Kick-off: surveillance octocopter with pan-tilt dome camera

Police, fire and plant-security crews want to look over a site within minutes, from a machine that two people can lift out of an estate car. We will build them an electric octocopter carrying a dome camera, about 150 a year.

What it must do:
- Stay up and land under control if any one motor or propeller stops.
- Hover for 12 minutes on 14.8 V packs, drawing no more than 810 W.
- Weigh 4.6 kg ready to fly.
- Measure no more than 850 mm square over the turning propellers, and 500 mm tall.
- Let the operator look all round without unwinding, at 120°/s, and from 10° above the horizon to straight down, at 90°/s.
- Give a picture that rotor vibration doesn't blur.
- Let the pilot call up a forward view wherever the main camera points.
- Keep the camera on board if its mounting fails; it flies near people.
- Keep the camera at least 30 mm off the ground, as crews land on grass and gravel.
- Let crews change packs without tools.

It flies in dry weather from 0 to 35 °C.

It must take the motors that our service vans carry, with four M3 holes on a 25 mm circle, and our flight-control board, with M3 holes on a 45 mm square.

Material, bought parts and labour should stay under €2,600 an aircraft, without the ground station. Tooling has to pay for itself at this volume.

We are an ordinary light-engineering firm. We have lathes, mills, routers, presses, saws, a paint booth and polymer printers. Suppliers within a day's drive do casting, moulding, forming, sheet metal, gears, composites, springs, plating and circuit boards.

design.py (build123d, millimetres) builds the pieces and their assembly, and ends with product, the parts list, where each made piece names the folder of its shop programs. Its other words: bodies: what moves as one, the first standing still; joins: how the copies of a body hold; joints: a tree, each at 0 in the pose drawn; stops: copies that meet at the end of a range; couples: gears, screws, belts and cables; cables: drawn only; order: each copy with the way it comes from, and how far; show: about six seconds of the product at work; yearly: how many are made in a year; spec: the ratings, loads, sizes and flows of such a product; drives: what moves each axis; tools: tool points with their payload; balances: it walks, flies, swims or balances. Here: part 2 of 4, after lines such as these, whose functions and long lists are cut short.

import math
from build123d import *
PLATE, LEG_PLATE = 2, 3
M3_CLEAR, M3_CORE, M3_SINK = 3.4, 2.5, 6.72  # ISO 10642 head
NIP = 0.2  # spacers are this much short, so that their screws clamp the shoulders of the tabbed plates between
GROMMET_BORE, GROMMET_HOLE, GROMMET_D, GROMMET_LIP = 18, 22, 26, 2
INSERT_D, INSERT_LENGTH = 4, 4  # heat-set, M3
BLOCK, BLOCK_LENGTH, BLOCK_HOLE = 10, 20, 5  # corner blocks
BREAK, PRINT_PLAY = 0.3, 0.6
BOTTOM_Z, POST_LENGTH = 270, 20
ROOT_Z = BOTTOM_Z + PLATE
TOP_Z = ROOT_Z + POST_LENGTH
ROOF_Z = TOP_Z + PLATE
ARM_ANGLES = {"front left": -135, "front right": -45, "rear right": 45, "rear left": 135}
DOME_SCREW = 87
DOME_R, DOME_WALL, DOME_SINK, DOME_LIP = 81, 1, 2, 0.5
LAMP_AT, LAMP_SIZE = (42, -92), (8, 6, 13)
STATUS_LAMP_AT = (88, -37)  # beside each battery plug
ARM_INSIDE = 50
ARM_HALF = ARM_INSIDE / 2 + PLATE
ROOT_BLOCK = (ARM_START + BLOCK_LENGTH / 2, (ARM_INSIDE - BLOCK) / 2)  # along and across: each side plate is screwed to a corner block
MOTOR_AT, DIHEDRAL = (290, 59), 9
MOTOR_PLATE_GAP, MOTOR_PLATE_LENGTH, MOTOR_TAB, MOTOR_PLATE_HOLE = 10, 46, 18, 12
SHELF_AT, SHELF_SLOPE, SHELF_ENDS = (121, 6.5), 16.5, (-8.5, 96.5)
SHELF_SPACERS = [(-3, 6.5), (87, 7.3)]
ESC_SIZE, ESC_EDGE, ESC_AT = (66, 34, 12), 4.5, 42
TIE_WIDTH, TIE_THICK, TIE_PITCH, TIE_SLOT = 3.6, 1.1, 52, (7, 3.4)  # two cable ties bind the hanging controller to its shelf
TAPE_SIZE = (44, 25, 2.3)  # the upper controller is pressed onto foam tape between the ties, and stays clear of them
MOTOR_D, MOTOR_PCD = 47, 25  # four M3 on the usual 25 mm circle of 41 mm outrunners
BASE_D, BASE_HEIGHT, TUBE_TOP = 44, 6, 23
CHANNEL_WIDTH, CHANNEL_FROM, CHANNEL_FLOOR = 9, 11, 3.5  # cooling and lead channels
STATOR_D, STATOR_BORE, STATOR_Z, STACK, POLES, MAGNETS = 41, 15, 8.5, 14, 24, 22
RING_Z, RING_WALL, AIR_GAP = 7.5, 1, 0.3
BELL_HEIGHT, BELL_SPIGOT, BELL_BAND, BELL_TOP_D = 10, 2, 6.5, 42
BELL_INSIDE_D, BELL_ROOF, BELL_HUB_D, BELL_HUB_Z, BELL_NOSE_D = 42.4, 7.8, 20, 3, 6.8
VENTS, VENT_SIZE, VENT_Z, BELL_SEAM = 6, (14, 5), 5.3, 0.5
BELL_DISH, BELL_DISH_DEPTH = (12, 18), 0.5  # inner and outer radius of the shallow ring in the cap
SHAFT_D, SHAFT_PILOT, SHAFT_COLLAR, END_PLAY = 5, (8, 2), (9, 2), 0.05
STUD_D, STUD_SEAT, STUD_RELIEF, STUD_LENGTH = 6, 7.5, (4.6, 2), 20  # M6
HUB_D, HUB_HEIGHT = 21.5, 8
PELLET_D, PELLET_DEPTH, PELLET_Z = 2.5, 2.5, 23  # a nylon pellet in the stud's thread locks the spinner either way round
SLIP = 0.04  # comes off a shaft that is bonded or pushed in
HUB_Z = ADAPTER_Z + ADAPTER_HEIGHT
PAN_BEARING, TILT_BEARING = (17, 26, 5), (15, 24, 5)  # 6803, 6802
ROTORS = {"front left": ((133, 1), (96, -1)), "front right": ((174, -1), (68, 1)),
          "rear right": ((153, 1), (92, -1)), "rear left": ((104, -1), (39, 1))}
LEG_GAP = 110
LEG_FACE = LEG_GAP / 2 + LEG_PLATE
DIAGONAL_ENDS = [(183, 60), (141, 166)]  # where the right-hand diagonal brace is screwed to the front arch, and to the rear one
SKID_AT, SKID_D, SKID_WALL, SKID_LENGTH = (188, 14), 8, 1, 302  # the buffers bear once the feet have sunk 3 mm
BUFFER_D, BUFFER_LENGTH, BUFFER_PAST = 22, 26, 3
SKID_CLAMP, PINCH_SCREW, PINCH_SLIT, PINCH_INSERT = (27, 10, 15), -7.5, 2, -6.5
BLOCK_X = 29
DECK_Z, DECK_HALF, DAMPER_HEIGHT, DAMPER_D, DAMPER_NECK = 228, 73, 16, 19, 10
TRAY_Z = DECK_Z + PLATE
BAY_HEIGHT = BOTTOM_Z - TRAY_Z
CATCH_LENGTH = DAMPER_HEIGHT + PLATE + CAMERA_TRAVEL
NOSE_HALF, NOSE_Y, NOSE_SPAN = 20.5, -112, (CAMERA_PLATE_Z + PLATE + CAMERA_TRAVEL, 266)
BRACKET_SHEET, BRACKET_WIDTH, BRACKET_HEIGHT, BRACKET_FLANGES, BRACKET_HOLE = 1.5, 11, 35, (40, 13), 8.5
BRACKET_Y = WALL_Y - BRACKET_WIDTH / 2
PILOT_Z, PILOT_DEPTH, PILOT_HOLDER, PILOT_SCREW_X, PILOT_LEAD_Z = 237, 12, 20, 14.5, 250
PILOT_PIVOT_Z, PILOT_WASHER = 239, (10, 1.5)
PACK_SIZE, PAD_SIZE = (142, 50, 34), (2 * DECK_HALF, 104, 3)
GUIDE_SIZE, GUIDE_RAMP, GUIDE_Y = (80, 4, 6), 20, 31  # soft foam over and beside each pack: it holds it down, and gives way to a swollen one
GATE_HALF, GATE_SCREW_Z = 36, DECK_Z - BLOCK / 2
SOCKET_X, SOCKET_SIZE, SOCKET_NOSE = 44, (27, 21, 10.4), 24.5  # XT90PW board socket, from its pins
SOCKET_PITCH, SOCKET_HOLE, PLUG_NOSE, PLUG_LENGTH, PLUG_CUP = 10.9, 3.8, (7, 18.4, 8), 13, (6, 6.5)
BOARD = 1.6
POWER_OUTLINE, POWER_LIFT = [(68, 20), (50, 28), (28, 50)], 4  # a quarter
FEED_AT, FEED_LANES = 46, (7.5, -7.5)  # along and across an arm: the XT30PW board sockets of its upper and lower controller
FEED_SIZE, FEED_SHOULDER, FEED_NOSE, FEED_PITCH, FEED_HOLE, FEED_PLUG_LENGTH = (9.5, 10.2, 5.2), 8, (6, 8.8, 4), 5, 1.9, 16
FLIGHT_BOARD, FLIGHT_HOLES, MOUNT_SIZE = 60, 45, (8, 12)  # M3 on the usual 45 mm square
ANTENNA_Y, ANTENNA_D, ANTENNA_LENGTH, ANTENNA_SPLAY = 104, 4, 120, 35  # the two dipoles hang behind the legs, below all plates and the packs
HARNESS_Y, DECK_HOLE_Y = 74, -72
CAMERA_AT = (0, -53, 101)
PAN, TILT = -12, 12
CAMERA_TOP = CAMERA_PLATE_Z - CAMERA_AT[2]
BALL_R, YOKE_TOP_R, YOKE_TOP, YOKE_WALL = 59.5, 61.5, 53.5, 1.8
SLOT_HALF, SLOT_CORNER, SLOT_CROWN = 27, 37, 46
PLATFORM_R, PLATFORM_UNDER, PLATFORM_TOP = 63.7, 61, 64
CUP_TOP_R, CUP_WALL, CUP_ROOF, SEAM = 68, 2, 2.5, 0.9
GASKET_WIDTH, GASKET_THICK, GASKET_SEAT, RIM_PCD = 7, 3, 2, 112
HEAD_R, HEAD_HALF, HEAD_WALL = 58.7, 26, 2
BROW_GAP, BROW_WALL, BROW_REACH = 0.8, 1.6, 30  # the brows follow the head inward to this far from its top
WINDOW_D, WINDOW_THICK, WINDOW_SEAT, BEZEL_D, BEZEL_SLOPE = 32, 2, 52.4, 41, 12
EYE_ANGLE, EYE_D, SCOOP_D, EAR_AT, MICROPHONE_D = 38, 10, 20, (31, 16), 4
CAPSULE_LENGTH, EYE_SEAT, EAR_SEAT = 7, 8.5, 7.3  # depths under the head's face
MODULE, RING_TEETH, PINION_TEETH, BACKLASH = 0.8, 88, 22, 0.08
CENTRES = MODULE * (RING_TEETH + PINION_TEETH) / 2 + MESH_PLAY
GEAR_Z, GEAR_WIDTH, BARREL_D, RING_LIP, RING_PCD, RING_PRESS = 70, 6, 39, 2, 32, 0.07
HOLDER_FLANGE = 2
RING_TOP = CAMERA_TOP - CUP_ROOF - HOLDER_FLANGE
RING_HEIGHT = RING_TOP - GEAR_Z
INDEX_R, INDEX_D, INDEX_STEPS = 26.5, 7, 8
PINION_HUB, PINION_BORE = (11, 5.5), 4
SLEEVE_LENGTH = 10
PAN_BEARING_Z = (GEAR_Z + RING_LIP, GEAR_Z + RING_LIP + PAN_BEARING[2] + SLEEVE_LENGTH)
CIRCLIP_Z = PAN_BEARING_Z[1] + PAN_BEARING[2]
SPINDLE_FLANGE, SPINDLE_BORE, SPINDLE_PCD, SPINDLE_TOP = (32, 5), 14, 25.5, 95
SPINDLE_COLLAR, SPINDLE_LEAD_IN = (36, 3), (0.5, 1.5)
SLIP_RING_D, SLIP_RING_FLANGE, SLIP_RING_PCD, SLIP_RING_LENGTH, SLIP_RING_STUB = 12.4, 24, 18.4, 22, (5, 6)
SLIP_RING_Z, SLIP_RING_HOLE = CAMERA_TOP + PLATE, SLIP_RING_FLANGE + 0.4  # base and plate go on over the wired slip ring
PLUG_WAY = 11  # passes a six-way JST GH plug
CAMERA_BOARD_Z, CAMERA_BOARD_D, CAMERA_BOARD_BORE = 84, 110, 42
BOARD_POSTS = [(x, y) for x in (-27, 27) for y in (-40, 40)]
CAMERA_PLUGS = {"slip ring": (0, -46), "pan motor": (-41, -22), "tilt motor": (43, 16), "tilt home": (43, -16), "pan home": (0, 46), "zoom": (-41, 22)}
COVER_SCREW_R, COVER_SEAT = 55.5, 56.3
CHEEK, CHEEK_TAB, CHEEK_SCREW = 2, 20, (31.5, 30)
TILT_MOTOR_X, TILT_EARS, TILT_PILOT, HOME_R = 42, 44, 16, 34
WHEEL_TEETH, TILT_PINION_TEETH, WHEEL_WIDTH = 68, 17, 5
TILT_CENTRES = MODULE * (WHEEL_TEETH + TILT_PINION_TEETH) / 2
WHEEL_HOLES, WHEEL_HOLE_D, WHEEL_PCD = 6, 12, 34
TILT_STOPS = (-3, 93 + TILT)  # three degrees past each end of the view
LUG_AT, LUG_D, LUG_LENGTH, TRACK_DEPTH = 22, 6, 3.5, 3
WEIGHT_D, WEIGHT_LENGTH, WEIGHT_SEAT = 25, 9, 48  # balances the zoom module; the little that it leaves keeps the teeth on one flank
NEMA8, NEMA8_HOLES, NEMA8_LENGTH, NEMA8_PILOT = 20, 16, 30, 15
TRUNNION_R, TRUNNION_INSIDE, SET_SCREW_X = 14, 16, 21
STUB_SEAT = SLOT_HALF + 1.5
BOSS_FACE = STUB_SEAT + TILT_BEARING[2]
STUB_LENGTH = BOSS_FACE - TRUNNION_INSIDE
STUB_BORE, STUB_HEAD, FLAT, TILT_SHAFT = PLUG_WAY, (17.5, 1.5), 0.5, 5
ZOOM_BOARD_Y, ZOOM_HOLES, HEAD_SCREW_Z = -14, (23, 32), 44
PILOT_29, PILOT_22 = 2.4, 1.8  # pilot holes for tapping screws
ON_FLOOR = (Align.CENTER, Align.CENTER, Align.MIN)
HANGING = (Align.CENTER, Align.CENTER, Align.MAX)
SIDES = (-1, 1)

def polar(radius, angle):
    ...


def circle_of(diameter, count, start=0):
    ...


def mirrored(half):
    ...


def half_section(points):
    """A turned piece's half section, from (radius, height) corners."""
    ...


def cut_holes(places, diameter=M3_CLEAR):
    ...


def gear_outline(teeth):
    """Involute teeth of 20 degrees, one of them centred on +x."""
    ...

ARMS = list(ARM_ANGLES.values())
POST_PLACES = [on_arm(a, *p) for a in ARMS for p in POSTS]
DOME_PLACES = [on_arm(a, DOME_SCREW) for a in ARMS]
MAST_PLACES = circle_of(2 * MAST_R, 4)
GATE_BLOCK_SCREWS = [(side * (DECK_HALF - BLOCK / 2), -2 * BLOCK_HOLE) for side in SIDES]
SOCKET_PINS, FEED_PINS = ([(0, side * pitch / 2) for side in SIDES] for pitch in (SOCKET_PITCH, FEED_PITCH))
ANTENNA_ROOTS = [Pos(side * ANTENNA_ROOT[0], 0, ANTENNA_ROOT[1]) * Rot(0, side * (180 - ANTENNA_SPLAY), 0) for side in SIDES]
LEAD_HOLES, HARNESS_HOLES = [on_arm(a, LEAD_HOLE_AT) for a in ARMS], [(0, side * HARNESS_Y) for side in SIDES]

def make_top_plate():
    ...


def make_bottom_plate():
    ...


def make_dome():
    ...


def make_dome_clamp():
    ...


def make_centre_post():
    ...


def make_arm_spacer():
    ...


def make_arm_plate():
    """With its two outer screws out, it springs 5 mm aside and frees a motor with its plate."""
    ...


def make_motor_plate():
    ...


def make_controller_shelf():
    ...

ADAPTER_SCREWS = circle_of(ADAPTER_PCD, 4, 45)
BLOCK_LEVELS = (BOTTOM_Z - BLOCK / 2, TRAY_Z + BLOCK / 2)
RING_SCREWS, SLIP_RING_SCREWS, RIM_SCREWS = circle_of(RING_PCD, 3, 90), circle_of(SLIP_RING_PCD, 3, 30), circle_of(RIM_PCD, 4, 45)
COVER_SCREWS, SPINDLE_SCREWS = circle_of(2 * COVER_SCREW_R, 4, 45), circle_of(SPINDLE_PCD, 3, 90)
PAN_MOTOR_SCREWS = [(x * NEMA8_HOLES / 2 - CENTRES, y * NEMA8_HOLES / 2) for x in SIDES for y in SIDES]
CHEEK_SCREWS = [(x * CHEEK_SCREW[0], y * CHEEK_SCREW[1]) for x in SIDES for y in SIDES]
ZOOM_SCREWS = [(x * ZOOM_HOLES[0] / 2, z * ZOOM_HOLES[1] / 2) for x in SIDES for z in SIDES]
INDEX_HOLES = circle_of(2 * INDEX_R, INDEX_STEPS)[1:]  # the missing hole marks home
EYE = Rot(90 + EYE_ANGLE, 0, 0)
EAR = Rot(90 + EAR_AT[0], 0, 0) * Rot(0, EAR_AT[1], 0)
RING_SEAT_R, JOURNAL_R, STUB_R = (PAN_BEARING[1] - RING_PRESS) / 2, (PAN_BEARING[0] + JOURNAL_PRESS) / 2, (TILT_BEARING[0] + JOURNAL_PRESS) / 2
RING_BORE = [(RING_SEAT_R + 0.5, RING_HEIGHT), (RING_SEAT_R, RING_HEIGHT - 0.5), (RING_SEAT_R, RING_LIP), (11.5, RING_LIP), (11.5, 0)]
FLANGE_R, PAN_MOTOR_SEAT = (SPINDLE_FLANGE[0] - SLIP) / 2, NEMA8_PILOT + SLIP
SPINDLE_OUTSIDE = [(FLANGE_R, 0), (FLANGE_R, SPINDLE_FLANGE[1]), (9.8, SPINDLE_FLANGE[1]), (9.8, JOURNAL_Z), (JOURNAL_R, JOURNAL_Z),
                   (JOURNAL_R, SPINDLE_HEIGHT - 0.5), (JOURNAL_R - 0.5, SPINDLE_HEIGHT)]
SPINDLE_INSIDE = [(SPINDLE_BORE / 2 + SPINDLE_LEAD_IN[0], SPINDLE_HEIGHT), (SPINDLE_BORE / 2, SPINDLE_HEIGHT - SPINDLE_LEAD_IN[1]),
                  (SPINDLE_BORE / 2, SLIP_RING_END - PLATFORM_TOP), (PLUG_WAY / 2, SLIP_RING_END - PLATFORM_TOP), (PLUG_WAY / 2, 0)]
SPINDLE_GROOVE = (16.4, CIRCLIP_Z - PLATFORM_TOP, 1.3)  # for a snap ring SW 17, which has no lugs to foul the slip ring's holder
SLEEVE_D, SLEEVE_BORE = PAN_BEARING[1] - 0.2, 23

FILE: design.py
STUB_OUTSIDE = [(STUB_HEAD[0] / 2, -STUB_HEAD[1]), (STUB_HEAD[0] / 2, 0), (STUB_R, 0), (STUB_R, STUB_LENGTH - 0.5), (STUB_R - 0.5, STUB_LENGTH)]
STUB_FLAT, STUB_SOCKET, TILT_SEAT = 8, TILT_BEARING[0] + 0.06, TILT_BEARING[1] + SLIP
WHEEL_BACK = -STUB_HEAD[1] - WHEEL_WIDTH


def yoke_section(inset, top):
    """Half the section of the yoke's body: a ball end under a slightly tapered drum."""
    with BuildSketch(Plane.XZ) as section:
        with BuildLine():
            CenterArc((0, 0), BALL_R - inset, -90, 90)
            Polyline((BALL_R - inset, 0), (BALL_R - inset + (YOKE_TOP_R - BALL_R) * top / YOKE_TOP, top), (0, top), (0, inset - BALL_R))
        make_face()
    return section.sketch


def slot_outline(rise=0):
    """The head's slot in the yoke, with its arched crown."""
    corner = SLOT_CORNER + rise
    with BuildSketch(Plane.XZ) as slot:
        with BuildLine():
            Polyline((-SLOT_HALF, corner), (-SLOT_HALF, -2 * BALL_R), (SLOT_HALF, -2 * BALL_R), (SLOT_HALF, corner))
            ThreePointArc((SLOT_HALF, corner), (0, SLOT_CROWN + rise), (-SLOT_HALF, corner))
        make_face()
    return slot.sketch


def over_head(inset=0):
    """The room between the cheeks, from the slot's crown and the head up to the platform."""
    with BuildPart() as room:
        revolve(yoke_section(YOKE_WALL + PRINT_PLAY + inset, PLATFORM_UNDER), Axis.Z)
        Box(2 * SLOT_HALF - PRINT_PLAY, 4 * BALL_R, 4 * BALL_R, mode=Mode.INTERSECT)
        extrude(slot_outline(inset), amount=2 * BALL_R, both=True, mode=Mode.SUBTRACT)
        Sphere(HEAD_R + BROW_GAP + inset, rotation=(0, 90, 0), mode=Mode.SUBTRACT)
    return room.part


def brows():
    """Shut the slot over the head, front and rear: each runs in from the crown, and follows the head as a gap seal."""
    with BuildPart() as pair:
        add(over_head())
        add(over_head(BROW_WALL), mode=Mode.SUBTRACT)
        Box(4 * BALL_R, 2 * BROW_REACH, 4 * BALL_R, mode=Mode.SUBTRACT)
    return pair.part


def make_camera_base():
    rim_r, rim_z, ceiling = PLATFORM_R + 0.2, PLATFORM_TOP + SEAM, CAMERA_TOP - CUP_ROOF
    seat_r, seat_z = CUP_TOP_R - GASKET_WIDTH - 0.2, CAMERA_TOP - GASKET_SEAT
    ledge_r, ledge_z = seat_r - CUP_WALL, seat_z - CUP_WALL
    with BuildPart() as cup:
        with BuildSketch(Plane.XZ) as wall:
            with BuildLine():
                SagittaArc((rim_r, rim_z), (CUP_TOP_R, seat_z), -0.7)
                Polyline((CUP_TOP_R, seat_z), (seat_r, seat_z), (seat_r, CAMERA_TOP), (SLIP_RING_HOLE / 2, CAMERA_TOP), (SLIP_RING_HOLE / 2, ceiling),
                         (ledge_r, ceiling), (ledge_r, ledge_z), (CUP_TOP_R - CUP_WALL, ledge_z))
                SagittaArc((rim_r - CUP_WALL, rim_z), (CUP_TOP_R - CUP_WALL, ledge_z), -0.7)
                Line((rim_r - CUP_WALL, rim_z), (rim_r, rim_z))
            make_face()
        revolve(axis=Axis.Z)
        with BuildSketch(Plane.XY.offset(ceiling)):  # ribs under the ceiling
            with PolarLocations((BARREL_D / 2 + CUP_TOP_R) / 2, 6):
                Rectangle(CUP_TOP_R - BARREL_D / 2 - CUP_WALL, 1.6)
        extrude(amount=-4)
        with Locations(*[(x, y, CAMERA_TOP) for x, y in RIM_SCREWS]):  # blind bosses for the screws that squeeze the gasket
            Cylinder(3.5, 11, align=HANGING)
            Hole(PILOT_29 / 2, 9)
        with Locations(*[(x, y, CAMERA_TOP) for x, y in RING_SCREWS]):
            Hole(M3_CLEAR / 2, CUP_ROOF)
    return cup.part


def make_slip_ring_holder():
    """Seats the slip ring on the support ring, so that its lead is plugged in before the base goes on."""
    bore_r, spigot_r, spigot_z = (SLIP_RING_D + PRINT_PLAY) / 2, (PAN_BEARING[1] - PRINT_PLAY) / 2, CIRCLIP_Z + 0.4
    collar_r, flange_top = SLIP_RING_FLANGE / 2, RING_TOP + HOLDER_FLANGE
    with BuildPart() as holder:
        revolve(half_section([(bore_r, SLIP_RING_Z), (bore_r, SPINDLE_TOP + 4), (10.7, SPINDLE_TOP + 4), (10.7, spigot_z), (spigot_r - 0.4, spigot_z),
                              (spigot_r, spigot_z + 0.4), (spigot_r, RING_TOP), (BARREL_D / 2, RING_TOP), (BARREL_D / 2, flange_top), (collar_r, flange_top),
                              (collar_r, SLIP_RING_Z - BREAK), (collar_r - BREAK, SLIP_RING_Z)]), Axis.Z)
        with Locations(*[(x, y, flange_top) for x, y in RING_SCREWS]):
            Hole(M3_CLEAR / 2, HOLDER_FLANGE)
        with Locations(*[(x, y, SLIP_RING_Z) for x, y in SLIP_RING_SCREWS]):
            Hole(PILOT_22 / 2, 9)
    return holder.part


def make_base_gasket():
    return ring_of(2 * (CUP_TOP_R - GASKET_WIDTH), 2 * CUP_TOP_R, GASKET_THICK)


def make_pan_platform():
    """The turning floor of the camera, with its visible rim. The seats of the spindle's flange and the pan motor's pilot fix the gears' centres."""
    flange_r, collar_r, collar_top = SPINDLE_FLANGE[0] / 2, SPINDLE_COLLAR[0] / 2, PLATFORM_TOP + SPINDLE_COLLAR[1]
    with BuildPart() as platform:
        revolve(half_section([(0, PLATFORM_UNDER), (YOKE_TOP_R - 2.5, PLATFORM_UNDER), (YOKE_TOP_R - 2.5, YOKE_TOP), (YOKE_TOP_R - 0.2, YOKE_TOP),
                              (YOKE_TOP_R + 0.3, YOKE_TOP + 0.5),
                              (PLATFORM_R, PLATFORM_TOP), (PLATFORM_R - 2.6, PLATFORM_TOP), (PLATFORM_R - 2.6, PLATFORM_TOP + 1.8),
                              (PLATFORM_R - 4, PLATFORM_TOP + 1.8),
                              (PLATFORM_R - 4, PLATFORM_TOP), (collar_r, PLATFORM_TOP), (collar_r, collar_top), (flange_r + 0.5, collar_top),
                              (flange_r, collar_top - 0.5), (flange_r, PLATFORM_TOP), (0, PLATFORM_TOP)]), Axis.Z)
        add(brows())
        # Posts for the board, and bosses for the cover's screws
        with Locations(*[(x, y, PLATFORM_TOP) for x, y in BOARD_POSTS]):
            Cylinder(3.5, CAMERA_BOARD_Z - PLATFORM_TOP, align=ON_FLOOR)
        with Locations(*[(x, y, CAMERA_BOARD_Z) for x, y in BOARD_POSTS]):
            Hole(PILOT_29 / 2, 10)
        with Locations(*[(x, y, YOKE_TOP) for x, y in COVER_SCREWS]):
            Cylinder(4.5, PLATFORM_UNDER - YOKE_TOP, align=ON_FLOOR)
        with Locations(*[(x, y, PLATFORM_TOP) for x, y in COVER_SCREWS]):
            CounterBoreHole(1.6, 3.1, PLATFORM_TOP - COVER_SEAT, PLATFORM_TOP - YOKE_TOP)
        # Spindle, cheeks, pan motor and cable ways
        with BuildSketch(Plane.XY.offset(PLATFORM_UNDER)):
            with Locations((0, -18)):
                SlotOverall(50, 7, rotation=90)
            with GridLocations(2 * SLOT_HALF + CHEEK, 0, 2, 1):
                Rectangle(CHEEK + PRINT_PLAY, CHEEK_TAB + PRINT_PLAY)
            for places, diameter in (([(0, 0)], SPINDLE_BORE), (SPINDLE_SCREWS, M3_CLEAR), (CHEEK_SCREWS, M3_CLEAR), (PAN_MOTOR_SCREWS, 2.4),
                                     ([at for name, at in CAMERA_PLUGS.items() if name != "pan home"], PLUG_WAY)):
                with Locations(*places):
                    Circle(diameter / 2)
        extrude(amount=collar_top - PLATFORM_UNDER, mode=Mode.SUBTRACT)
        with Locations(Pos(-CENTRES, 0, PLATFORM_UNDER) * Rot(180, 0, 0)):
            CounterSinkHole(PAN_MOTOR_SEAT / 2, PAN_MOTOR_SEAT / 2 + BREAK, PLATFORM_TOP - PLATFORM_UNDER, 90)
    return platform.part


def cheek(side):
    """A side wall of the head's slot, with the seat of a 6802 bearing. It hangs under the platform by a tab and two screws."""
    screws = [(x, y, PLATFORM_UNDER) for x, y in CHEEK_SCREWS if x * side > 0]
    gusset = [(SLOT_HALF, 0), (CHEEK_SCREW[0] + 3.5, 0), (CHEEK_SCREW[0] + 3.5, 10), (SLOT_HALF + CHEEK, 30), (SLOT_HALF, 30)]
    seat_r, depth = TILT_BEARING[1] / 2, BOSS_FACE - SLOT_HALF
    with BuildPart() as wall:
        revolve(yoke_section(YOKE_WALL + PRINT_PLAY, YOKE_TOP), Axis.Z)
        with Locations((0, 0, PLATFORM_UNDER)):
            Cylinder(YOKE_TOP_R - 2.5 - PRINT_PLAY, 10, align=HANGING)
        with Locations((side * (SLOT_HALF + CHEEK / 2), 0, 0)):
            Box(CHEEK, 4 * BALL_R, 4 * BALL_R, mode=Mode.INTERSECT)
            with Locations((0, 0, PLATFORM_UNDER)):
                Box(CHEEK, CHEEK_TAB, PLATFORM_TOP - PLATFORM_UNDER - 0.5, align=ON_FLOOR)
        with BuildSketch(*[Plane.XZ.offset(way * CHEEK_SCREW[1]) for way in SIDES]):
            Polygon(*[(side * x, PLATFORM_UNDER - drop) for x, drop in gusset], align=None)
        extrude(amount=3, both=True)
        with Locations(*screws):
            Hole(PILOT_29 / 2, 9)
        with Locations(Rot(0, side * 90, 0) * Pos(0, 0, BOSS_FACE)):
            Cylinder(seat_r + 3, depth, align=HANGING)
            CounterBoreHole(seat_r - 2, TILT_SEAT / 2, TILT_BEARING[2], depth)
            CounterSinkHole(seat_r - 2, seat_r + 0.5, depth, 90)
    return wall.part


def make_motor_cheek():
    with BuildPart() as wall:
        add(cheek(1))
        with BuildSketch(Plane.YZ.offset(TILT_MOTOR_X)):  # pad for the NEMA 14 tilt motor, open toward the wheel
            with Locations((0, TILT_CENTRES)):
                SlotCenterToCenter(TILT_EARS, 8)
                Rectangle(TILT_PILOT + 6, TILT_PILOT / 2 + 3, align=(Align.CENTER, Align.MIN))
                Circle((TILT_PILOT + SLIP) / 2, mode=Mode.SUBTRACT)
        extrude(amount=SLOT_HALF + CHEEK - TILT_MOTOR_X)
        with Locations(*[Pos(TILT_MOTOR_X, side * TILT_EARS / 2, TILT_CENTRES) * Rot(0, 90, 0) for side in SIDES]):
            Hole(INSERT_D / 2, INSERT_LENGTH + 2)
        with Locations(Pos(SLOT_HALF + CHEEK, -HOME_R, 0) * Rot(0, 90, 0)):  # the home sensor's window
            Hole(2.5, CHEEK)
    return wall.part


def make_bearing_cheek():
    """The head's lug runs in its blind track, whose ends are the tilt stops."""
    (low, high), play = TILT_STOPS, math.degrees(PRINT_PLAY / 2 / LUG_AT)
    track, inside = CenterArc((0, 0), LUG_AT, 180 - TILT + low + play, high - low - 2 * play), Plane.YZ.offset(-SLOT_HALF)
    with BuildPart() as wall:
        add(cheek(-1))
        with BuildSketch(inside):
            SlotArc(track, LUG_D + PRINT_PLAY + 2 * CHEEK)
        extrude(amount=-TRACK_DEPTH - CHEEK)
        with BuildSketch(inside):
            SlotArc(track, LUG_D + PRINT_PLAY)
        extrude(amount=-TRACK_DEPTH, mode=Mode.SUBTRACT)
    return wall.part


def make_yoke_cover():
    with BuildPart() as cover:
        revolve(yoke_section(0, YOKE_TOP), Axis.Z)
        revolve(yoke_section(YOKE_WALL, YOKE_TOP), Axis.Z, mode=Mode.SUBTRACT)
        with BuildSketch(Plane.XY.offset(YOKE_TOP)):
            with PolarLocations(COVER_SCREW_R, 4, 45):
                Circle(3.5)
                Rectangle(YOKE_TOP_R - COVER_SCREW_R - 1.2, 7, align=(Align.MIN, Align.CENTER))
        extrude(amount=-11)
        with Locations(*[(x, y, YOKE_TOP) for x, y in COVER_SCREWS]):
            Hole(PILOT_29 / 2, 9)
        extrude(slot_outline(), amount=2 * BALL_R, both=True, mode=Mode.SUBTRACT)
    return cover.part


def head_body(inset=0):
    """The head's slice of a ball."""
    radius, half = HEAD_R - inset, HEAD_HALF - inset
    with BuildPart() as body:
        with BuildSketch():
            with BuildLine():
                edge = math.sqrt(radius ** 2 - half ** 2)
                ThreePointArc((-half, edge), (0, radius), (half, edge))
                Polyline((half, edge), (half, 0), (-half, 0), (-half, edge))
            make_face()
        revolve(axis=Axis.X)
    return body.part


def make_head_front():
    with BuildPart() as shell:
        add(head_body())
        add(head_body(HEAD_WALL), mode=Mode.SUBTRACT)
        split(bisect_by=Plane.XZ)
        # Bosses for the window, the two sensors, the zoom module and the rear shell
        with BuildPart(mode=Mode.PRIVATE) as bosses:
            for way, radius, start in ((Rot(90, 0, 0), BEZEL_D / 2, HEAD_R - 8), (EYE, SCOOP_D / 2 + 1, HEAD_R - 10), (EAR, 4, HEAD_R - 9)):
                with Locations(way * Pos(0, 0, start)):
                    Cylinder(radius, 10, align=ON_FLOOR)
            for places, y, radius in ((ZOOM_SCREWS, ZOOM_BOARD_Y, 2.6), ([(0, side * HEAD_SCREW_Z) for side in SIDES], 0, 3.5)):
                with Locations(*[Pos(x, y, z) * Rot(90, 0, 0) for x, z in places]):
                    Cylinder(radius, HEAD_R, align=ON_FLOOR)
            add(head_body(0.5), mode=Mode.INTERSECT)
        add(bosses.part)
        with Locations(Rot(90, 0, 0) * Pos(0, 0, HEAD_R)):
            CounterBoreHole(WINDOW_D / 2 - 1.5, (WINDOW_D + PRINT_PLAY) / 2, HEAD_R - WINDOW_SEAT, 10)
        with Locations(Rot(90, 0, 0) * Pos(0, 0, WINDOW_SEAT + WINDOW_THICK + polar((BEZEL_D - WINDOW_D) / 2, BEZEL_SLOPE)[1])):  # the dished bezel
            CounterSinkHole(WINDOW_D / 2, BEZEL_D / 2, WINDOW_THICK, 180 - 2 * BEZEL_SLOPE)
        with Locations(EYE * Pos(0, 0, HEAD_R)):
            CounterBoreHole(3, (EYE_D + PRINT_PLAY) / 2, EYE_SEAT, 11)
            CounterSinkHole(3, SCOOP_D / 2 + 2, 11, 130)
        with Locations(EAR * Pos(0, 0, HEAD_R)):
            CounterBoreHole(1.3, (MICROPHONE_D + PRINT_PLAY) / 2, EAR_SEAT, 10)
        with Locations(*[Pos(x, ZOOM_BOARD_Y, z) * Rot(-90, 0, 0) for x, z in ZOOM_SCREWS]):
            Hole(PILOT_22 / 2, 7)
        with Locations(*[Pos(0, 0, side * HEAD_SCREW_Z) * Rot(-90, 0, 0) for side in SIDES]):
            Hole(PILOT_29 / 2, 9)
        # Trunnions: reamed for the stub and the wheel, with an insert for the set screw on each one's flat
        with Locations(*[Rot(0, side * 90, 0) * Pos(0, 0, HEAD_HALF) for side in SIDES]):
            Cylinder(TRUNNION_R, HEAD_HALF - TRUNNION_INSIDE, align=HANGING)
            Hole(STUB_SOCKET / 2, HEAD_HALF)
        with Locations(*[Pos(side * SET_SCREW_X, TRUNNION_R, 0) * Rot(-90, 0, 0) for side in SIDES]):
            CounterBoreHole(1.6, INSERT_D / 2, 5.3, TRUNNION_R)
        with Locations(Rot(TILT, 0, 0) * Pos(HEAD_HALF, -HOME_R, 0) * Rot(0, 90, 0)):  # the mark that the home sensor reads
            Hole(2.5, HEAD_WALL + 1)
        with Locations(Pos(-HEAD_HALF, -LUG_AT, 0) * Rot(0, -90, 0)):  # the lug that meets the tilt stops
            Cylinder(LUG_D / 2, LUG_LENGTH, align=ON_FLOOR)
        chamfer(shell.edges().sort_by(Axis.X)[0], BREAK)
    return shell.part


def make_head_rear():
    with BuildPart() as shell:
        add(head_body())
        add(head_body(HEAD_WALL), mode=Mode.SUBTRACT)
        split(bisect_by=Plane.XZ, keep=Keep.BOTTOM)
        with BuildPart(mode=Mode.PRIVATE) as pillars:
            with Locations(*[Pos(0, 0, side * HEAD_SCREW_Z) * Rot(-90, 0, 0) for side in SIDES]):
                Cylinder(4.5, HEAD_R, align=ON_FLOOR)
            with Locations(Pos(0, WEIGHT_SEAT, 0) * Rot(-90, 0, 0)):
                Cylinder(6, HEAD_R - WEIGHT_SEAT, align=ON_FLOOR)
            add(head_body(0.5), mode=Mode.INTERSECT)
        add(pillars.part)
        with Locations(Pos(0, WEIGHT_SEAT, 0) * Rot(90, 0, 0)):
            Hole(PILOT_29 / 2, 8.5)
        with Locations(*[Pos(0, HEAD_R, side * HEAD_SCREW_Z) * Rot(-90, 0, 0) for side in SIDES]):
            CounterBoreHole(1.6, 3.1, HEAD_R - 3, HEAD_R)
        with Locations(Rot(0, 90, 0)):
            Hole(TRUNNION_R + PRINT_PLAY / 2)
    return shell.part


def make_counterweight():
    return ring_of(M3_CLEAR, WEIGHT_D, WEIGHT_LENGTH)


def make_lens_window():
    with BuildPart() as window:
        Cylinder(WINDOW_D / 2, WINDOW_THICK, align=ON_FLOOR)
    return window.part


def make_support_ring():
    with BuildPart() as ring:
        extrude(gear_outline(RING_TEETH), amount=GEAR_WIDTH, dir=(0, 0, 1))
        Cylinder(BARREL_D / 2, RING_HEIGHT, align=ON_FLOOR)
        revolve(half_section([*RING_BORE, (0, 0), (0, RING_HEIGHT)]), Axis.Z, mode=Mode.SUBTRACT)
        with Locations(*INDEX_HOLES):
            Hole(INDEX_D / 2)
        with Locations(*[(x, y, RING_HEIGHT) for x, y in RING_SCREWS]):
            CounterBoreHole(M3_CORE / 2, 1.5, 9, 11.5)
    return ring.part


def pinion(teeth, width, bore):
    hub_d, hub_length = PINION_HUB
    with BuildPart() as gear:
        extrude(gear_outline(teeth), amount=width, dir=(0, 0, 1))
        Cylinder(hub_d / 2, hub_length, align=HANGING)
        Hole(bore / 2)
        with Locations(Pos(0, 0, -hub_length / 2) * Rot(0, 90, 0)):
            Cylinder(1.5, hub_d / 2, align=ON_FLOOR, mode=Mode.SUBTRACT)
    return gear.part


def make_pan_pinion():
    return pinion(PINION_TEETH, GEAR_WIDTH, PINION_BORE)


def make_tilt_pinion():
    return pinion(TILT_PINION_TEETH, WHEEL_WIDTH, TILT_SHAFT)


def make_pan_spindle():
    groove_d, groove_z, groove_width = SPINDLE_GROOVE
    with BuildPart() as spindle:
        revolve(half_section(SPINDLE_OUTSIDE + SPINDLE_INSIDE), Axis.Z)
        revolve(half_section([(groove_d / 2, groove_z), (groove_d, groove_z), (groove_d, groove_z + groove_width), (groove_d / 2, groove_z + groove_width)]),
                Axis.Z, mode=Mode.SUBTRACT)
        with Locations(*SPINDLE_SCREWS):
            Hole(1.5)
    return spindle.part


def make_bearing_sleeve():
    return ring_of(SLEEVE_BORE, SLEEVE_D, SLEEVE_LENGTH)


def make_tilt_stub():
    with BuildPart() as stub:
        revolve(half_section([(STUB_BORE / 2, -STUB_HEAD[1]), *STUB_OUTSIDE, (STUB_BORE / 2, STUB_LENGTH)]), Axis.Z)
        with Locations((0, TILT_BEARING[0] / 2 - FLAT, STUB_LENGTH)):
            Box(TILT_BEARING[0], 2, STUB_FLAT, align=(Align.CENTER, Align.MIN, Align.MAX), mode=Mode.SUBTRACT)
    return stub.part


def make_tilt_wheel():
    """The gear wheel, in one with the head's right-hand journal."""
    with BuildPart() as wheel:
        extrude(Pos(0, 0, WHEEL_BACK) * gear_outline(WHEEL_TEETH), amount=WHEEL_WIDTH, dir=(0, 0, 1))
        add(make_tilt_stub())
        Hole(STUB_BORE / 2)
        with PolarLocations(WHEEL_PCD / 2, WHEEL_HOLES):
            Hole(WHEEL_HOLE_D / 2)
    return wheel.part


# ================================================================ bought parts
def ring_of(bore, outside, height):
    with BuildPart() as ring:
        Cylinder(outside / 2, height, align=ON_FLOOR)
        Hole(bore / 2)
    return ring.part


def case_of(size, radius):
    """A rounded box that stands on z = 0."""
    with BuildPart() as case:
        Box(*size, align=ON_FLOOR)
        fillet(case.edges(), radius)
    return case.part


def screw(d, length, head, key):
    """head: its half section above the bearing face; key: its socket across the flats."""
    top = head[-1][1]
    with BuildPart() as body:
        revolve(half_section([(0, -length), (0.38 * d, -length), (d / 2, 0.12 * d - length), (d / 2, 0), *head, (0, top)]), Axis.Z)
        with BuildSketch(Plane.XY.offset(top)):
            RegularPolygon(key / 2, 6, major_radius=False)
        extrude(amount=-0.6 * top, mode=Mode.SUBTRACT)
    return body.part


def button_screw(length):  # ISO 7380 M3
    return screw(3, length, [(2.85, 0), (2.85, 0.25), (2.6, 0.7), (2, 1.3), (1.3, 1.65)], 2)


def countersunk_screw(length):  # ISO 10642 M3, its top on z = 0
    with BuildPart() as body:
        revolve(half_section([(0, -length), (1.15, -length), (1.5, 0.35 - length), (1.5, 1.5 - M3_SINK / 2), (M3_SINK / 2, 0), (0, 0)]), Axis.Z)
        with BuildSketch():
            RegularPolygon(1, 6, major_radius=False)
        extrude(amount=-1.1, mode=Mode.SUBTRACT)
    return body.part


def cap_screw(d, length):  # ISO 4762 M2 and M2.5
    radius, key = {2: (1.9, 1.5), 2.5: (2.25, 2)}[d]
    return screw(d, length, [(radius, 0), (radius, 0.9 * d), (radius - 0.2, d)], key)


def tapping_screw(d, length):
    radius, top = {2.2: (2.1, 1.8), 2.9: (2.75, 2.4)}[d]
    with BuildPart() as body:
        revolve(half_section([(0, -length), (0.1 * d, -length), (d / 2, 0.8 * d - length), (d / 2, 0), (radius, 0), (radius, 0.58 * top),
                              (0.66 * radius, top), (0, top)]), Axis.Z)
        with BuildSketch(Plane.XY.offset(top)):
            for angle in (0, 90):
                Rectangle(d, 0.25 * d, rotation=angle)
        extrude(amount=-top / 2, mode=Mode.SUBTRACT)
    return body.part


def set_screw(length):  # ISO 4026 M3
    with BuildPart() as body:
        Cylinder(1.5, length, align=HANGING)
        chamfer(body.edges().sort_by(Axis.Z)[0], 0.35)
        with BuildSketch():
            RegularPolygon(0.75, 6, major_radius=False)
        extrude(amount=-1.5, mode=Mode.SUBTRACT)
    return body.part


def hexagon_nut(locking):  # ISO 4032 M3, or ISO 10511 M3 with its collar
    with BuildPart() as nut:
        with BuildSketch():
            RegularPolygon(2.75, 6, major_radius=False)
        extrude(amount=2.4)
        if locking:
            Cylinder(2.5, 4, align=ON_FLOOR)
        Hole(1.5)
    return nut.part


def heat_set_insert():
    with BuildPart() as insert:
        Cylinder(INSERT_D / 2, INSERT_LENGTH, align=HANGING)
        Hole(1.5)
    return insert.part


def make_grommet():
    """Stands with its groove on a plate that lies on z = 0."""
    bore, neck, lip, top = GROMMET_BORE / 2, GROMMET_HOLE / 2, GROMMET_D / 2, PLATE + GROMMET_LIP
    with BuildPart() as grommet:
        revolve(half_section([(bore, -GROMMET_LIP), (lip - 1, -GROMMET_LIP), (lip, 0), (neck, 0), (neck, PLATE), (lip, PLATE), (lip - 1, top), (bore, top)]), Axis.Z)
    return grommet.part


def make_locking_pellet():
    """Lies along x, its end at the crests of the stud's thread."""
    with BuildPart() as pellet:
        with BuildSketch(Plane.YZ.offset(STUD_D / 2 - PELLET_DEPTH)):
            Circle(PELLET_D / 2 + 0.04)
        extrude(amount=PELLET_DEPTH + 1)
        Cylinder(STUD_D / 2, 2 * PELLET_D, mode=Mode.INTERSECT)
    return pellet.part


def inner_ring(bearing):
    bore, outside, width = bearing
    return ring_of(bore, bore + 0.32 * (outside - bore), width)


def outer_ring(bearing):
    bore, outside, width = bearing
    return ring_of(bore + 0.38 * (outside - bore), outside, width)


def open_clip(groove, outside, thick, mouth):
    with BuildPart() as clip:
        with BuildSketch():
            Circle(outside / 2)
            cut_holes([(0, 0)], groove)
            Rectangle(outside, mouth, align=(Align.MIN, Align.CENTER), mode=Mode.SUBTRACT)
        extrude(amount=thick)
    return clip.part


def make_motor_base():
    """The outrunner's foot and bearing tube; its two bearings are one bore."""
    bore, tube, top = SHAFT_D / 2 + 0.03, STATOR_BORE / 2, TUBE_TOP - END_PLAY
    with BuildPart() as base:
        revolve(half_section([(bore, 0), (BASE_D / 2 - BREAK, 0), (BASE_D / 2, BREAK), (BASE_D / 2, BASE_HEIGHT), (9, BASE_HEIGHT), (9, STATOR_Z),
                              (tube, STATOR_Z), (tube, top), (bore, top)]), Axis.Z)
        with BuildSketch(Plane.XY.offset(CHANNEL_FLOOR)):
            with PolarLocations(CHANNEL_FROM + BASE_D / 4, 4):
                SlotOverall(BASE_D / 2, CHANNEL_WIDTH)
        extrude(amount=BASE_HEIGHT, mode=Mode.SUBTRACT)
        with Locations(*circle_of(MOTOR_PCD, 4, 45)):
            Hole(1.5)
    return base.part


def make_motor_bell():
    """The outrunner's vented cap, with its shaft and the pilot for the adapter."""
    rim, spigot, pilot, pilot_top = MOTOR_D / 2, MOTOR_D / 2 - RING_WALL, (SHAFT_PILOT[0] - SLIP) / 2, BELL_HEIGHT + SHAFT_PILOT[1]
    with BuildPart() as bell:
        outside = [(spigot, 0), (spigot, BELL_SPIGOT), (rim - BELL_SEAM, BELL_SPIGOT), (rim, BELL_SPIGOT + BELL_SEAM), (rim, BELL_BAND),
                   (BELL_TOP_D / 2, BELL_HEIGHT), (pilot, BELL_HEIGHT), (pilot, pilot_top - BREAK), (pilot - BREAK, pilot_top), (0, pilot_top)]
        inside = [(0, 0), (BELL_NOSE_D / 2, 0), (BELL_NOSE_D / 2, BELL_HUB_Z), (BELL_HUB_D / 2, BELL_HUB_Z), (BELL_HUB_D / 2, BELL_ROOF),
                  (BELL_INSIDE_D / 2, BELL_ROOF), (BELL_INSIDE_D / 2, 0)]
        revolve(half_section(outside + inside), Axis.Z)
        (inner, outer), floor = BELL_DISH, BELL_HEIGHT - BELL_DISH_DEPTH
        revolve(half_section([(inner, BELL_HEIGHT), (inner + 1, floor), (outer - 1, floor), (outer, BELL_HEIGHT)]), Axis.Z, mode=Mode.SUBTRACT)
        for k in range(VENTS):
            with BuildSketch(Plane.YZ.rotated((0, 0, 360 * k / VENTS)).offset(BELL_HUB_D / 2 + 5)):
                with Locations((0, VENT_Z)):
                    SlotOverall(*VENT_SIZE)
            extrude(amount=10, mode=Mode.SUBTRACT)
        with Locations(*ADAPTER_SCREWS):
            Hole(1.25)
        Cylinder(SHAFT_D / 2, TUBE_TOP + END_PLAY, align=HANGING)
        with Locations((0, 0, -TUBE_TOP - END_PLAY)):
            Cylinder(SHAFT_COLLAR[0] / 2, SHAFT_COLLAR[1], align=HANGING)
    return bell.part


def make_stator():
    """24 wound teeth, and the splice where the three leads leave through a channel of the base."""
    with BuildPart() as stator:
        with BuildSketch():
            Circle(STATOR_D / 2)
            Circle(STATOR_D / 2 - 1.2, mode=Mode.SUBTRACT)
            with PolarLocations(STATOR_D / 2, POLES, 180 / POLES):
                Rectangle(4, 1.4, mode=Mode.SUBTRACT)
            with PolarLocations(15, POLES):
                Rectangle(9.4, 1.8)
            Circle(11)
            cut_holes([(0, 0)], STATOR_BORE)
        extrude(amount=STACK)
        with BuildSketch(Plane.XY.offset(-1.7)):
            with PolarLocations(15.2, POLES):
                Polygon((-3.6, -1.3), (3.6, -2.1), (3.6, 2.1), (-3.6, 1.3), align=None)
        extrude(amount=STACK + 3.4)
        with Locations((-17, 0, CHANNEL_FLOOR - STATOR_Z + 0.2)):
            Box(4, CHANNEL_WIDTH - 0.6, 3.5, align=ON_FLOOR)
    return stator.part


def make_magnet_ring():
    inside = MOTOR_D / 2 - RING_WALL
    with BuildPart() as rotor:
        with BuildSketch(Plane.XY.offset(STATOR_Z - RING_Z)):
            Circle(inside)
            Circle(STATOR_D / 2 + AIR_GAP, mode=Mode.SUBTRACT)
            with PolarLocations(inside, MAGNETS):
                Rectangle(6, 1.2, mode=Mode.SUBTRACT)
        extrude(amount=STACK)
        add(ring_of(2 * inside, MOTOR_D, TUBE_TOP + BELL_SPIGOT - RING_Z))
        chamfer(rotor.edges().filter_by(GeomType.CIRCLE).group_by(SortBy.RADIUS)[-1], BELL_SEAM)
    return rotor.part

def make_skid_buffer():
    with BuildPart() as buffer:
        Cylinder(BUFFER_D / 2, BUFFER_LENGTH, align=ON_FLOOR)
        fillet(buffer.edges().filter_by(GeomType.CIRCLE), 2.5)
        Hole(SKID_D / 2 - 0.3)
    return buffer.part


def make_damper():
    """A hollow silicone ball with a neck and a lip at each end."""
    half, neck = DAMPER_HEIGHT / 2, DAMPER_NECK / 2
    bore, top = neck - 1.5, half + PLATE
    with BuildPart() as damper:
        with BuildSketch(Plane.XZ):
            with BuildLine():
                ThreePointArc((neck + 2, -half), (DAMPER_D / 2, 0), (neck + 2, half))
                ThreePointArc((bore, 1 - half), (DAMPER_D / 2 - 2, 0), (bore, half - 1))
                for way in SIDES:
                    Polyline(*[(r, way * z) for r, z in ((neck + 2, half), (neck, half), (neck, top), (neck + 1, top), (neck + 1, top + 0.8),
                                                         (neck - 0.4, top + 2), (bore, top + 2), (bore, half - 1))])
            make_face()
        revolve(axis=Axis.Z)
    return damper.part


def make_cable_tie():
    """Lies round a shelf and the controller under it, its lock at the side."""
    half, top, bottom = ESC_SIZE[1] / 2, PLATE / 2, -PLATE / 2 - ESC_SIZE[2]
    with BuildPart() as tie:
        with BuildSketch(mode=Mode.PRIVATE) as bound:
            Polygon(*mirrored([(half, bottom), (half, top)]), align=None)
            fillet(bound.vertices().group_by(Axis.Y)[0], ESC_EDGE)
        with BuildSketch(Plane.YZ):
            add(bound.sketch)
            offset(amount=TIE_THICK)
            add(bound.sketch, mode=Mode.SUBTRACT)
        extrude(amount=TIE_WIDTH / 2, both=True)
        with Locations((0, half, -ESC_SIZE[2] / 2)):
            Box(5.5, 4.5, 5, align=(Align.CENTER, Align.MIN, Align.CENTER))
    return tie.part


def make_controller_tape():
    with BuildPart() as tape:
        Box(*TAPE_SIZE, align=ON_FLOOR)
    return tape.part


def make_thumb_screw():  # DIN 653 M3 x 8, with its knurl left plain
    with BuildPart() as body:
        revolve(half_section([(0, -8), (1.15, -8), (1.5, -7.65), (1.5, 0), (5.7, 0), (6, 0.3), (6, 2.2), (5.7, 2.5), (0, 2.5)]), Axis.Z)
    return body.part


def keyed_nose(size, x, z, grip=0):
    """The outline of an XT connector's nose about that height; two cut corners key it."""
    _, width, height = size
    with BuildSketch(Plane.YZ.offset(x)) as nose:
        with Locations(Pos(0, z) * Rot(0, 0, 90)):
            Polygon(*mirrored([(height / 2 + grip, -width / 2), (height / 2 + grip, width / 3), (height / 5, width / 2)]), align=None)
    return nose.sketch


def connector_body(size, start):
    """Lies on z = 0, and runs from that x along +x."""
    with BuildPart() as body:
        with Locations((start, 0, 0)):
            Box(*size, align=(Align.MIN, Align.CENTER, Align.MIN))
        fillet(body.edges().filter_by(Axis.X), size[2] / 7)
    return body.part


def make_battery_socket():
    """Lies on the board and opens along +x; its two pins are bent down into the board."""
    with BuildPart() as socket:
        add(connector_body(SOCKET_SIZE, SOCKET_NOSE - SOCKET_SIZE[0]))
        extrude(keyed_nose(PLUG_NOSE, SOCKET_NOSE, SOCKET_SIZE[2] / 2), amount=PLUG_NOSE[0] + 0.5, dir=(-1, 0, 0), mode=Mode.SUBTRACT)
        with Locations(*SOCKET_PINS):
            Cylinder(SOCKET_HOLE / 2 - 0.1, BOARD + 1, align=HANGING)
    return socket.part


def make_battery_plug():
    """The pack's leads are soldered into its two cups from below."""
    with BuildPart() as plug:
        add(connector_body((PLUG_LENGTH, *SOCKET_SIZE[1:]), SOCKET_NOSE))
        extrude(keyed_nose(PLUG_NOSE, SOCKET_NOSE, SOCKET_SIZE[2] / 2, 0.02), amount=PLUG_NOSE[0], dir=(-1, 0, 0))
        with Locations(*[Pos(SOCKET_NOSE + PLUG_LENGTH, y, SOCKET_SIZE[2] / 2) * Rot(0, 90, 0) for _, y in SOCKET_PINS]):
            Cylinder(PLUG_CUP[0] / 2, PLUG_CUP[1], align=ON_FLOOR)
    return plug.part


def make_controller_socket():
    """Lies on the board; its live contacts are sunk in the nose, which points along +x."""
    with BuildPart() as socket:
        add(connector_body(FEED_SIZE, FEED_SHOULDER - FEED_SIZE[0]))
        extrude(keyed_nose(FEED_NOSE, FEED_SHOULDER, FEED_SIZE[2] / 2, 0.02), amount=FEED_NOSE[0], dir=(1, 0, 0))
        with Locations(*FEED_PINS):
            Cylinder(FEED_HOLE / 2 - 0.1, BOARD + 1, align=HANGING)
    return socket.part


def make_controller_plug():
    """Its shroud, and the sleeved solder cups behind it."""
    with BuildPart() as plug:
        add(connector_body((FEED_PLUG_LENGTH, *FEED_SIZE[1:]), FEED_SHOULDER))
        extrude(keyed_nose(FEED_NOSE, FEED_SHOULDER, FEED_SIZE[2] / 2), amount=FEED_NOSE[0] + 0.5, dir=(1, 0, 0), mode=Mode.SUBTRACT)
    return plug.part


def make_control_antenna():
    """A sleeve dipole in the last 55 mm of a plastic tube."""
    with BuildPart() as tube:
        Cylinder(ANTENNA_D / 2, ANTENNA_LENGTH, align=ON_FLOOR)
        fillet(tube.edges().sort_by(Axis.Z)[-1], 1.5)
    return tube.part


def make_rubber_mount():
    diameter, height = MOUNT_SIZE
    with BuildPart() as mount:
        Cylinder(diameter / 2, height, align=ON_FLOOR)
        with Locations(Pos(0, 0, height), Rot(180, 0, 0)):
            Hole(1.5, 5)
    return mount.part


def make_satellite_receiver():
    with BuildPart() as puck:
        Cylinder(25, 14, align=ON_FLOOR)
        fillet(puck.edges().sort_by(Axis.Z)[-1], 4)
    return puck.part


def make_video_transmitter():
    with BuildPart() as unit:
        add(case_of((40, 24, 9), 1))
        Cylinder(4, 16, align=HANGING)
        Cylinder(3, 70, align=HANGING)
    return unit.part


def make_pilot_camera():
    """A board camera in a case, its lens along +z."""
    with BuildPart() as camera:
        with Locations((0, 3, 0)):
            Box(2 * NOSE_HALF, 36, PILOT_DEPTH, align=HANGING)
        with BuildSketch():
            RectangleRounded(PILOT_HOLDER, PILOT_HOLDER, 1.6)
        extrude(amount=9)
        revolve(half_section([(0, 9), (7, 9), (7, 19), (9, 20), (10, 21), (10, 29), (9.2, 30), (8, 30), (7.5, 29), (0, 29.5)]), Axis.Z)
        with GridLocations(2 * PILOT_SCREW_X, 0, 2, 1):
            Hole(1, 5)
        with Locations(*[Pos(side * NOSE_HALF, PILOT_PIVOT_Z - PILOT_Z, NOSE_Y - BRACKET_Y) * Rot(0, side * 90, 0) for side in SIDES]):
            Hole(1.5, 6)
    return camera.part


def make_zoom_module():
    """Lens, zoom drive and sensor board, the lens along +z."""
    with BuildPart() as module:
        with BuildSketch():
            RectangleRounded(30, 38, 2)
            cut_holes(ZOOM_SCREWS, 2.4)
        extrude(amount=-BOARD)
        Box(22, 24, 12, align=ON_FLOOR)
        revolve(half_section([(0, 12), (11, 12), (11, 22), (14, 24), (14, 37), (12, 37), (11, 35), (0, 36.5)]), Axis.Z)
    return module.part


def make_pan_motor():  # NEMA 8: M2 on a 16 mm square, 15 mm pilot
    with BuildPart() as motor:
        Box(NEMA8, NEMA8, NEMA8_LENGTH, align=HANGING)
        chamfer(motor.edges().filter_by(Axis.Z), 1)
        with GridLocations(NEMA8_HOLES, NEMA8_HOLES, 2, 2):
            Hole(1, 4)
        Cylinder(NEMA8_PILOT / 2, 1.5, align=ON_FLOOR)
        Hole(PINION_BORE / 2 + 0.03, 10)
    return motor.part


def make_tilt_motor():  # round NEMA 14: ears 44 mm apart, 16 mm pilot
    with BuildPart() as motor:
        Cylinder(18, 13, align=HANGING)
        with BuildSketch():
            SlotCenterToCenter(TILT_EARS, 7, rotation=90)
            cut_holes([(0, side * TILT_EARS / 2) for side in SIDES], 3.2)
        extrude(amount=-1.5)
        Cylinder(TILT_PILOT / 2, 1.5, align=ON_FLOOR)
        Hole(2.53, 10)
    return motor.part


def stepper_shaft(diameter, length):
    with BuildPart() as shaft:
        with Locations((0, 0, -9.9)):
            Cylinder(diameter / 2 - 0.005, length + 9.9, align=ON_FLOOR)
        with Locations((diameter / 2 - FLAT, 0, 3)):
            Box(2, diameter, length, align=(Align.MIN, Align.CENTER, Align.MIN), mode=Mode.SUBTRACT)
    return shaft.part


def make_slip_ring():
    with BuildPart() as capsule:
        with BuildSketch():
            Circle(SLIP_RING_FLANGE / 2)
            cut_holes(SLIP_RING_SCREWS, 2.4)
        extrude(amount=2)
        Cylinder(SLIP_RING_D / 2, SLIP_RING_LENGTH, align=HANGING)
        with Locations(Pos(0, 0, -SLIP_RING_LENGTH) * Rot(180, 0, 0)):
            Hole(2.53, 10)
    return capsule.part


def make_slip_ring_rotor():
    with BuildPart() as rotor:
        with Locations((0, 0, 9.9)):
            Cylinder(SLIP_RING_STUB[0] / 2, 9.9 + SLIP_RING_STUB[1], align=HANGING)
        chamfer(rotor.edges().sort_by(Axis.Z)[0], 0.5)
    return rotor.part


def capsule_of(diameter):
    with BuildPart() as capsule:
        Cylinder(diameter / 2, CAPSULE_LENGTH, align=ON_FLOOR)
        fillet(capsule.edges().sort_by(Axis.Z)[-1], diameter / 8)
    return capsule.part


# ================================================================ places
FLIP = Rot(180, 0, 0)
FRONT, BACK = Rot(90, 0, 0), Rot(-90, 0, 0)  # turn a piece's +z toward -y, and toward +y
RIGHT, LEFT = Rot(0, 90, 0), Rot(0, -90, 0)
FACING = {-1: FRONT, 1: BACK}
ARM_FRAMES = [Pos(0, 0, ROOT_Z) * Rot(0, 0, angle) for angle in ARMS]
SHELVES = [arm * Pos(SHELF_AT[0], 0, SHELF_AT[1]) * Rot(0, -SHELF_SLOPE, 0) for arm in ARM_FRAMES]
PODS = [arm * Pos(MOTOR_AT[0], 0, MOTOR_AT[1]) * Rot(0, -DIHEDRAL, 0) for arm in ARM_FRAMES]
LEVELS = (Location(), FLIP)  # upper, lower
MOTORS = [pod * level * Pos(0, 0, MOTOR_PLATE_GAP / 2 + PLATE) for pod in PODS for level in LEVELS]
ROTOR_NAMES = [f"{arm} {level} rotor" for arm in ARM_ANGLES for level in ("upper", "lower")]
ROTOR_POSES = [pose for arm in ARM_ANGLES for pose in ROTORS[arm]]
BELLS = [motor * Rot(0, 0, -angle if k % 2 else angle) for k, (motor, (angle, _)) in enumerate(zip(MOTORS, ROTOR_POSES))]
PROPELLER_KINDS = [f"{'Lower' if k % 2 else 'Upper'} propeller {'CCW' if sense > 0 else 'CW'}" for k, (_, sense) in enumerate(ROTOR_POSES)]
HUBS = [bell * Pos(0, 0, HUB_Z + HUB_HEIGHT / 2) * LEVELS[k % 2] for k, bell in enumerate(BELLS)]
ARM_SPACERS = [place for pod, shelf in zip(PODS, SHELVES) for place in (pod, *(shelf * Pos(x, 0, z) for x, z in SHELF_SPACERS))]
SKID_CLAMPS = [Pos(x * SKID_AT[0], y * (LEG_GAP - SKID_CLAMP[1]) / 2, SKID_AT[1]) * Rot(0, 0, 90 - 90 * x) for x in SIDES for y in SIDES]
CORNER_BLOCKS = [Pos(x * BLOCK_X, y * (LEG_FACE + BLOCK / 2), z) * Rot(0, 0, 90 - 90 * x) for y in SIDES for z in BLOCK_LEVELS for x in SIDES]
ROOT_BLOCKS = [arm * Pos(ROOT_BLOCK[0], side * ROOT_BLOCK[1], BLOCK / 2) for arm in ARM_FRAMES for side in SIDES]
GATE_BLOCKS = [Pos(x, y + BLOCK_HOLE, GATE_SCREW_Z) * Rot(0, 0, -90) for x, y in GATE_BLOCK_SCREWS]
MOUTHS = [Rot(0, 0, 90 - 90 * side) for side in SIDES]  # the bay's left and right mouth, each along its +x
GATES = [mouth * Plane.YZ.offset(DECK_HALF).location * Pos(0, GATE_SCREW_Z) for mouth in MOUTHS]
TURNS = (Location(), Rot(0, 0, 180))  # front and rear arch, right and left diagonal brace
(LOW_X, LOW_Z), (HIGH_X, HIGH_Z) = DIAGONAL_ENDS
DIAGONAL = Pos((LOW_X + HIGH_X) / 2, 0, (LOW_Z + HIGH_Z) / 2) * Rot(0, -math.degrees(math.atan2(HIGH_Z - LOW_Z, HIGH_X - LOW_X)), 0)
PILOT = Pos(0, NOSE_Y, PILOT_Z) * FRONT
POWER_Z, FLIGHT_Z = ROOT_Z + POWER_LIFT, ROOF_Z + MOUNT_SIZE[1]
SOCKETS = [mouth * Pos(SOCKET_X, 0, POWER_Z + BOARD) for mouth in MOUTHS]
FEEDS = [arm * Pos(FEED_AT, lane, POWER_LIFT + BOARD) for arm in ARM_FRAMES for lane in FEED_LANES]
ANTENNA_HOLDER = Pos(0, ANTENNA_Y, BOTTOM_Z)
ANTENNAS = [ANTENNA_HOLDER * root for root in ANTENNA_ROOTS]
PILOT_PIVOTS = [Pos(side * (NOSE_HALF + BRACKET_SHEET), BRACKET_Y, PILOT_PIVOT_Z) * Rot(0, side * 90, 0) for side in SIDES]
PACK_Z, CATCH_Z = TRAY_Z + PAD_SIZE[2], DECK_Z - CATCH_LENGTH
GUIDES = [*(Pos(0, side * GUIDE_Y, BOTTOM_Z) * BACK for side in SIDES),
          *(Pos(0, side * LEG_GAP / 2, TRAY_Z + BAY_HEIGHT / 2) * Rot(0, 0, 90 + 90 * side) for side in SIDES)]
CAMERA = Pos(*CAMERA_AT)
FORK = CAMERA * Rot(0, 0, PAN)
HEAD = FORK * Rot(-TILT, 0, 0)
PINION_TURN = (13.5 * 360 + (180 + PAN) * RING_TEETH) / PINION_TEETH  # a gap meets the ring's tooth, and the set screw faces outward
PINION = FORK * Pos(-CENTRES, 0, 0) * Rot(0, 0, PINION_TURN)
TILT_PINION_TURN = (180 + TILT * WHEEL_TEETH) / TILT_PINION_TEETH  # a gap meets the wheel's tooth
TILT_PINION = FORK * Pos(BOSS_FACE + STUB_HEAD[1], 0, TILT_CENTRES) * RIGHT * Rot(0, 0, TILT_PINION_TURN)
TILT_MOTOR_SCREWS = [FORK * Pos(TILT_MOTOR_X, side * TILT_EARS / 2, TILT_CENTRES) * RIGHT for side in SIDES]


def hubs(kind):
    return [hub for hub, name in zip(HUBS, PROPELLER_KINDS) if name == kind]


def at_height(places, z, frame=Location(), way=Location()):
    return [frame * Pos(x, y, z) * way for x, y in places]


def across_legs(places, y):
    """Screws whose heads bear at that y, and point toward the middle."""
    return [Pos(x, y, z) * FACING[1 if y > 0 else -1] for x, z in places]


def copies(piece, places):
    return [place * piece for place in places]


if __name__ == "__main__":
    m3x6, m3x8, m3x10, m3x12, m3x14 = (button_screw(length) for length in (6, 8, 10, 12, 14))
    tapping, nut, insert, arm_spacer = tapping_screw(2.9, 9.5), hexagon_nut(locking=True), heat_set_insert(), make_arm_spacer()
    pan_seats = [Pos(0, 0, z) for z in PAN_BEARING_Z]
    tilt_seats = [FORK * turn * Pos(0, 0, STUB_SEAT) for turn in (LEFT, RIGHT)]

    assembly = Compound(children=[
        Pos(0, 0, BOTTOM_Z) * make_bottom_plate(),  # Bottom plate-1
        Pos(0, 0, TOP_Z) * make_top_plate(),  # Top plate-1
        *copies(make_centre_post(), at_height(POST_PLACES + DOME_PLACES, ROOT_Z + NIP / 2)),  # Centre post
        *copies(m3x8, at_height(POST_PLACES + DOME_PLACES, BOTTOM_Z, way=FLIP) + at_height(POST_PLACES, ROOF_Z)),  # Post screw
        Pos(0, 0, ROOF_Z) * make_dome(),  # Dome-1
        *copies(make_dome_clamp(), [Rot(0, 0, a) * Pos(DOME_SCREW, 0, ROOF_Z + DOME_WALL) for a in ARMS]),  # Dome clamp
        *copies(m3x10, at_height(DOME_PLACES, ROOF_Z + DOME_WALL + PLATE)),  # Dome screw
        *copies(case_of(LAMP_SIZE, 0.6), [Pos(side * LAMP_AT[0], LAMP_AT[1], TOP_Z) * FLIP for side in SIDES]),  # Position lamp
        *copies(case_of(LAMP_SIZE, 0.6), [Pos(side * STATUS_LAMP_AT[0], STATUS_LAMP_AT[1], TOP_Z) * FLIP * Rot(0, 0, 90) for side in SIDES]),  # Status lamp
        *copies(make_grommet(), at_height(LEAD_HOLES, TOP_Z) + at_height(HARNESS_HOLES, BOTTOM_Z) + [Pos(0, DECK_HOLE_Y, DECK_Z)]),  # Grommet

        *copies(make_arm_plate(), [arm * Pos(0, y, 0) * FRONT for arm in ARM_FRAMES for y in (PLATE - ARM_HALF, ARM_HALF)]),  # Arm plate
        *copies(arm_spacer, [place * Pos(0, (ARM_INSIDE - NIP) / 2, 0) * FRONT for place in ARM_SPACERS] + at_height(MAST_PLACES, ROOF_Z)),  # Arm spacer
        *copies(m3x8, [place * Pos(0, side * ARM_HALF, 0) * FACING[side] for side in SIDES for place in ARM_SPACERS]),  # Arm screw
        *copies(m3x8, [block * Pos(-BLOCK_HOLE, side * (BLOCK / 2 + PLATE), 0) * FACING[side] for block, side in zip(ROOT_BLOCKS, SIDES * len(ARMS))]),  # Root screw
        *copies(make_controller_shelf(), [shelf * Pos(0, 0, -PLATE / 2) for shelf in SHELVES]),  # Controller shelf
        *copies(make_controller_tape(), [shelf * Pos(ESC_AT, 0, PLATE / 2) for shelf in SHELVES]),  # Controller tape
        *copies(case_of(ESC_SIZE, ESC_EDGE), [shelf * level * Pos(ESC_AT, 0, PLATE / 2 + lift) for shelf in SHELVES
                                              for level, lift in zip(LEVELS, (TAPE_SIZE[2], 0))]),  # Speed controller
        *copies(make_cable_tie(), [shelf * Pos(ESC_AT + side * TIE_PITCH / 2, 0, 0) for shelf in SHELVES for side in SIDES]),  # Cable tie
        *copies(make_motor_plate(), [motor * Pos(0, 0, -PLATE) for motor in MOTORS]),  # Motor plate
        *copies(m3x8, [place for motor in MOTORS for place in at_height(circle_of(MOTOR_PCD, 4, 45), -PLATE, motor, FLIP)]),  # Motor screw

        *copies(make_motor_base(), MOTORS),  # Motor base
        *copies(make_stator(), [motor * Pos(0, 0, STATOR_Z) for motor in MOTORS]),  # Stator
        *copies(make_magnet_ring(), [bell * Pos(0, 0, RING_Z) for bell in BELLS]),  # Magnet ring
        *copies(make_motor_bell(), [bell * Pos(0, 0, TUBE_TOP) for bell in BELLS]),  # Motor bell
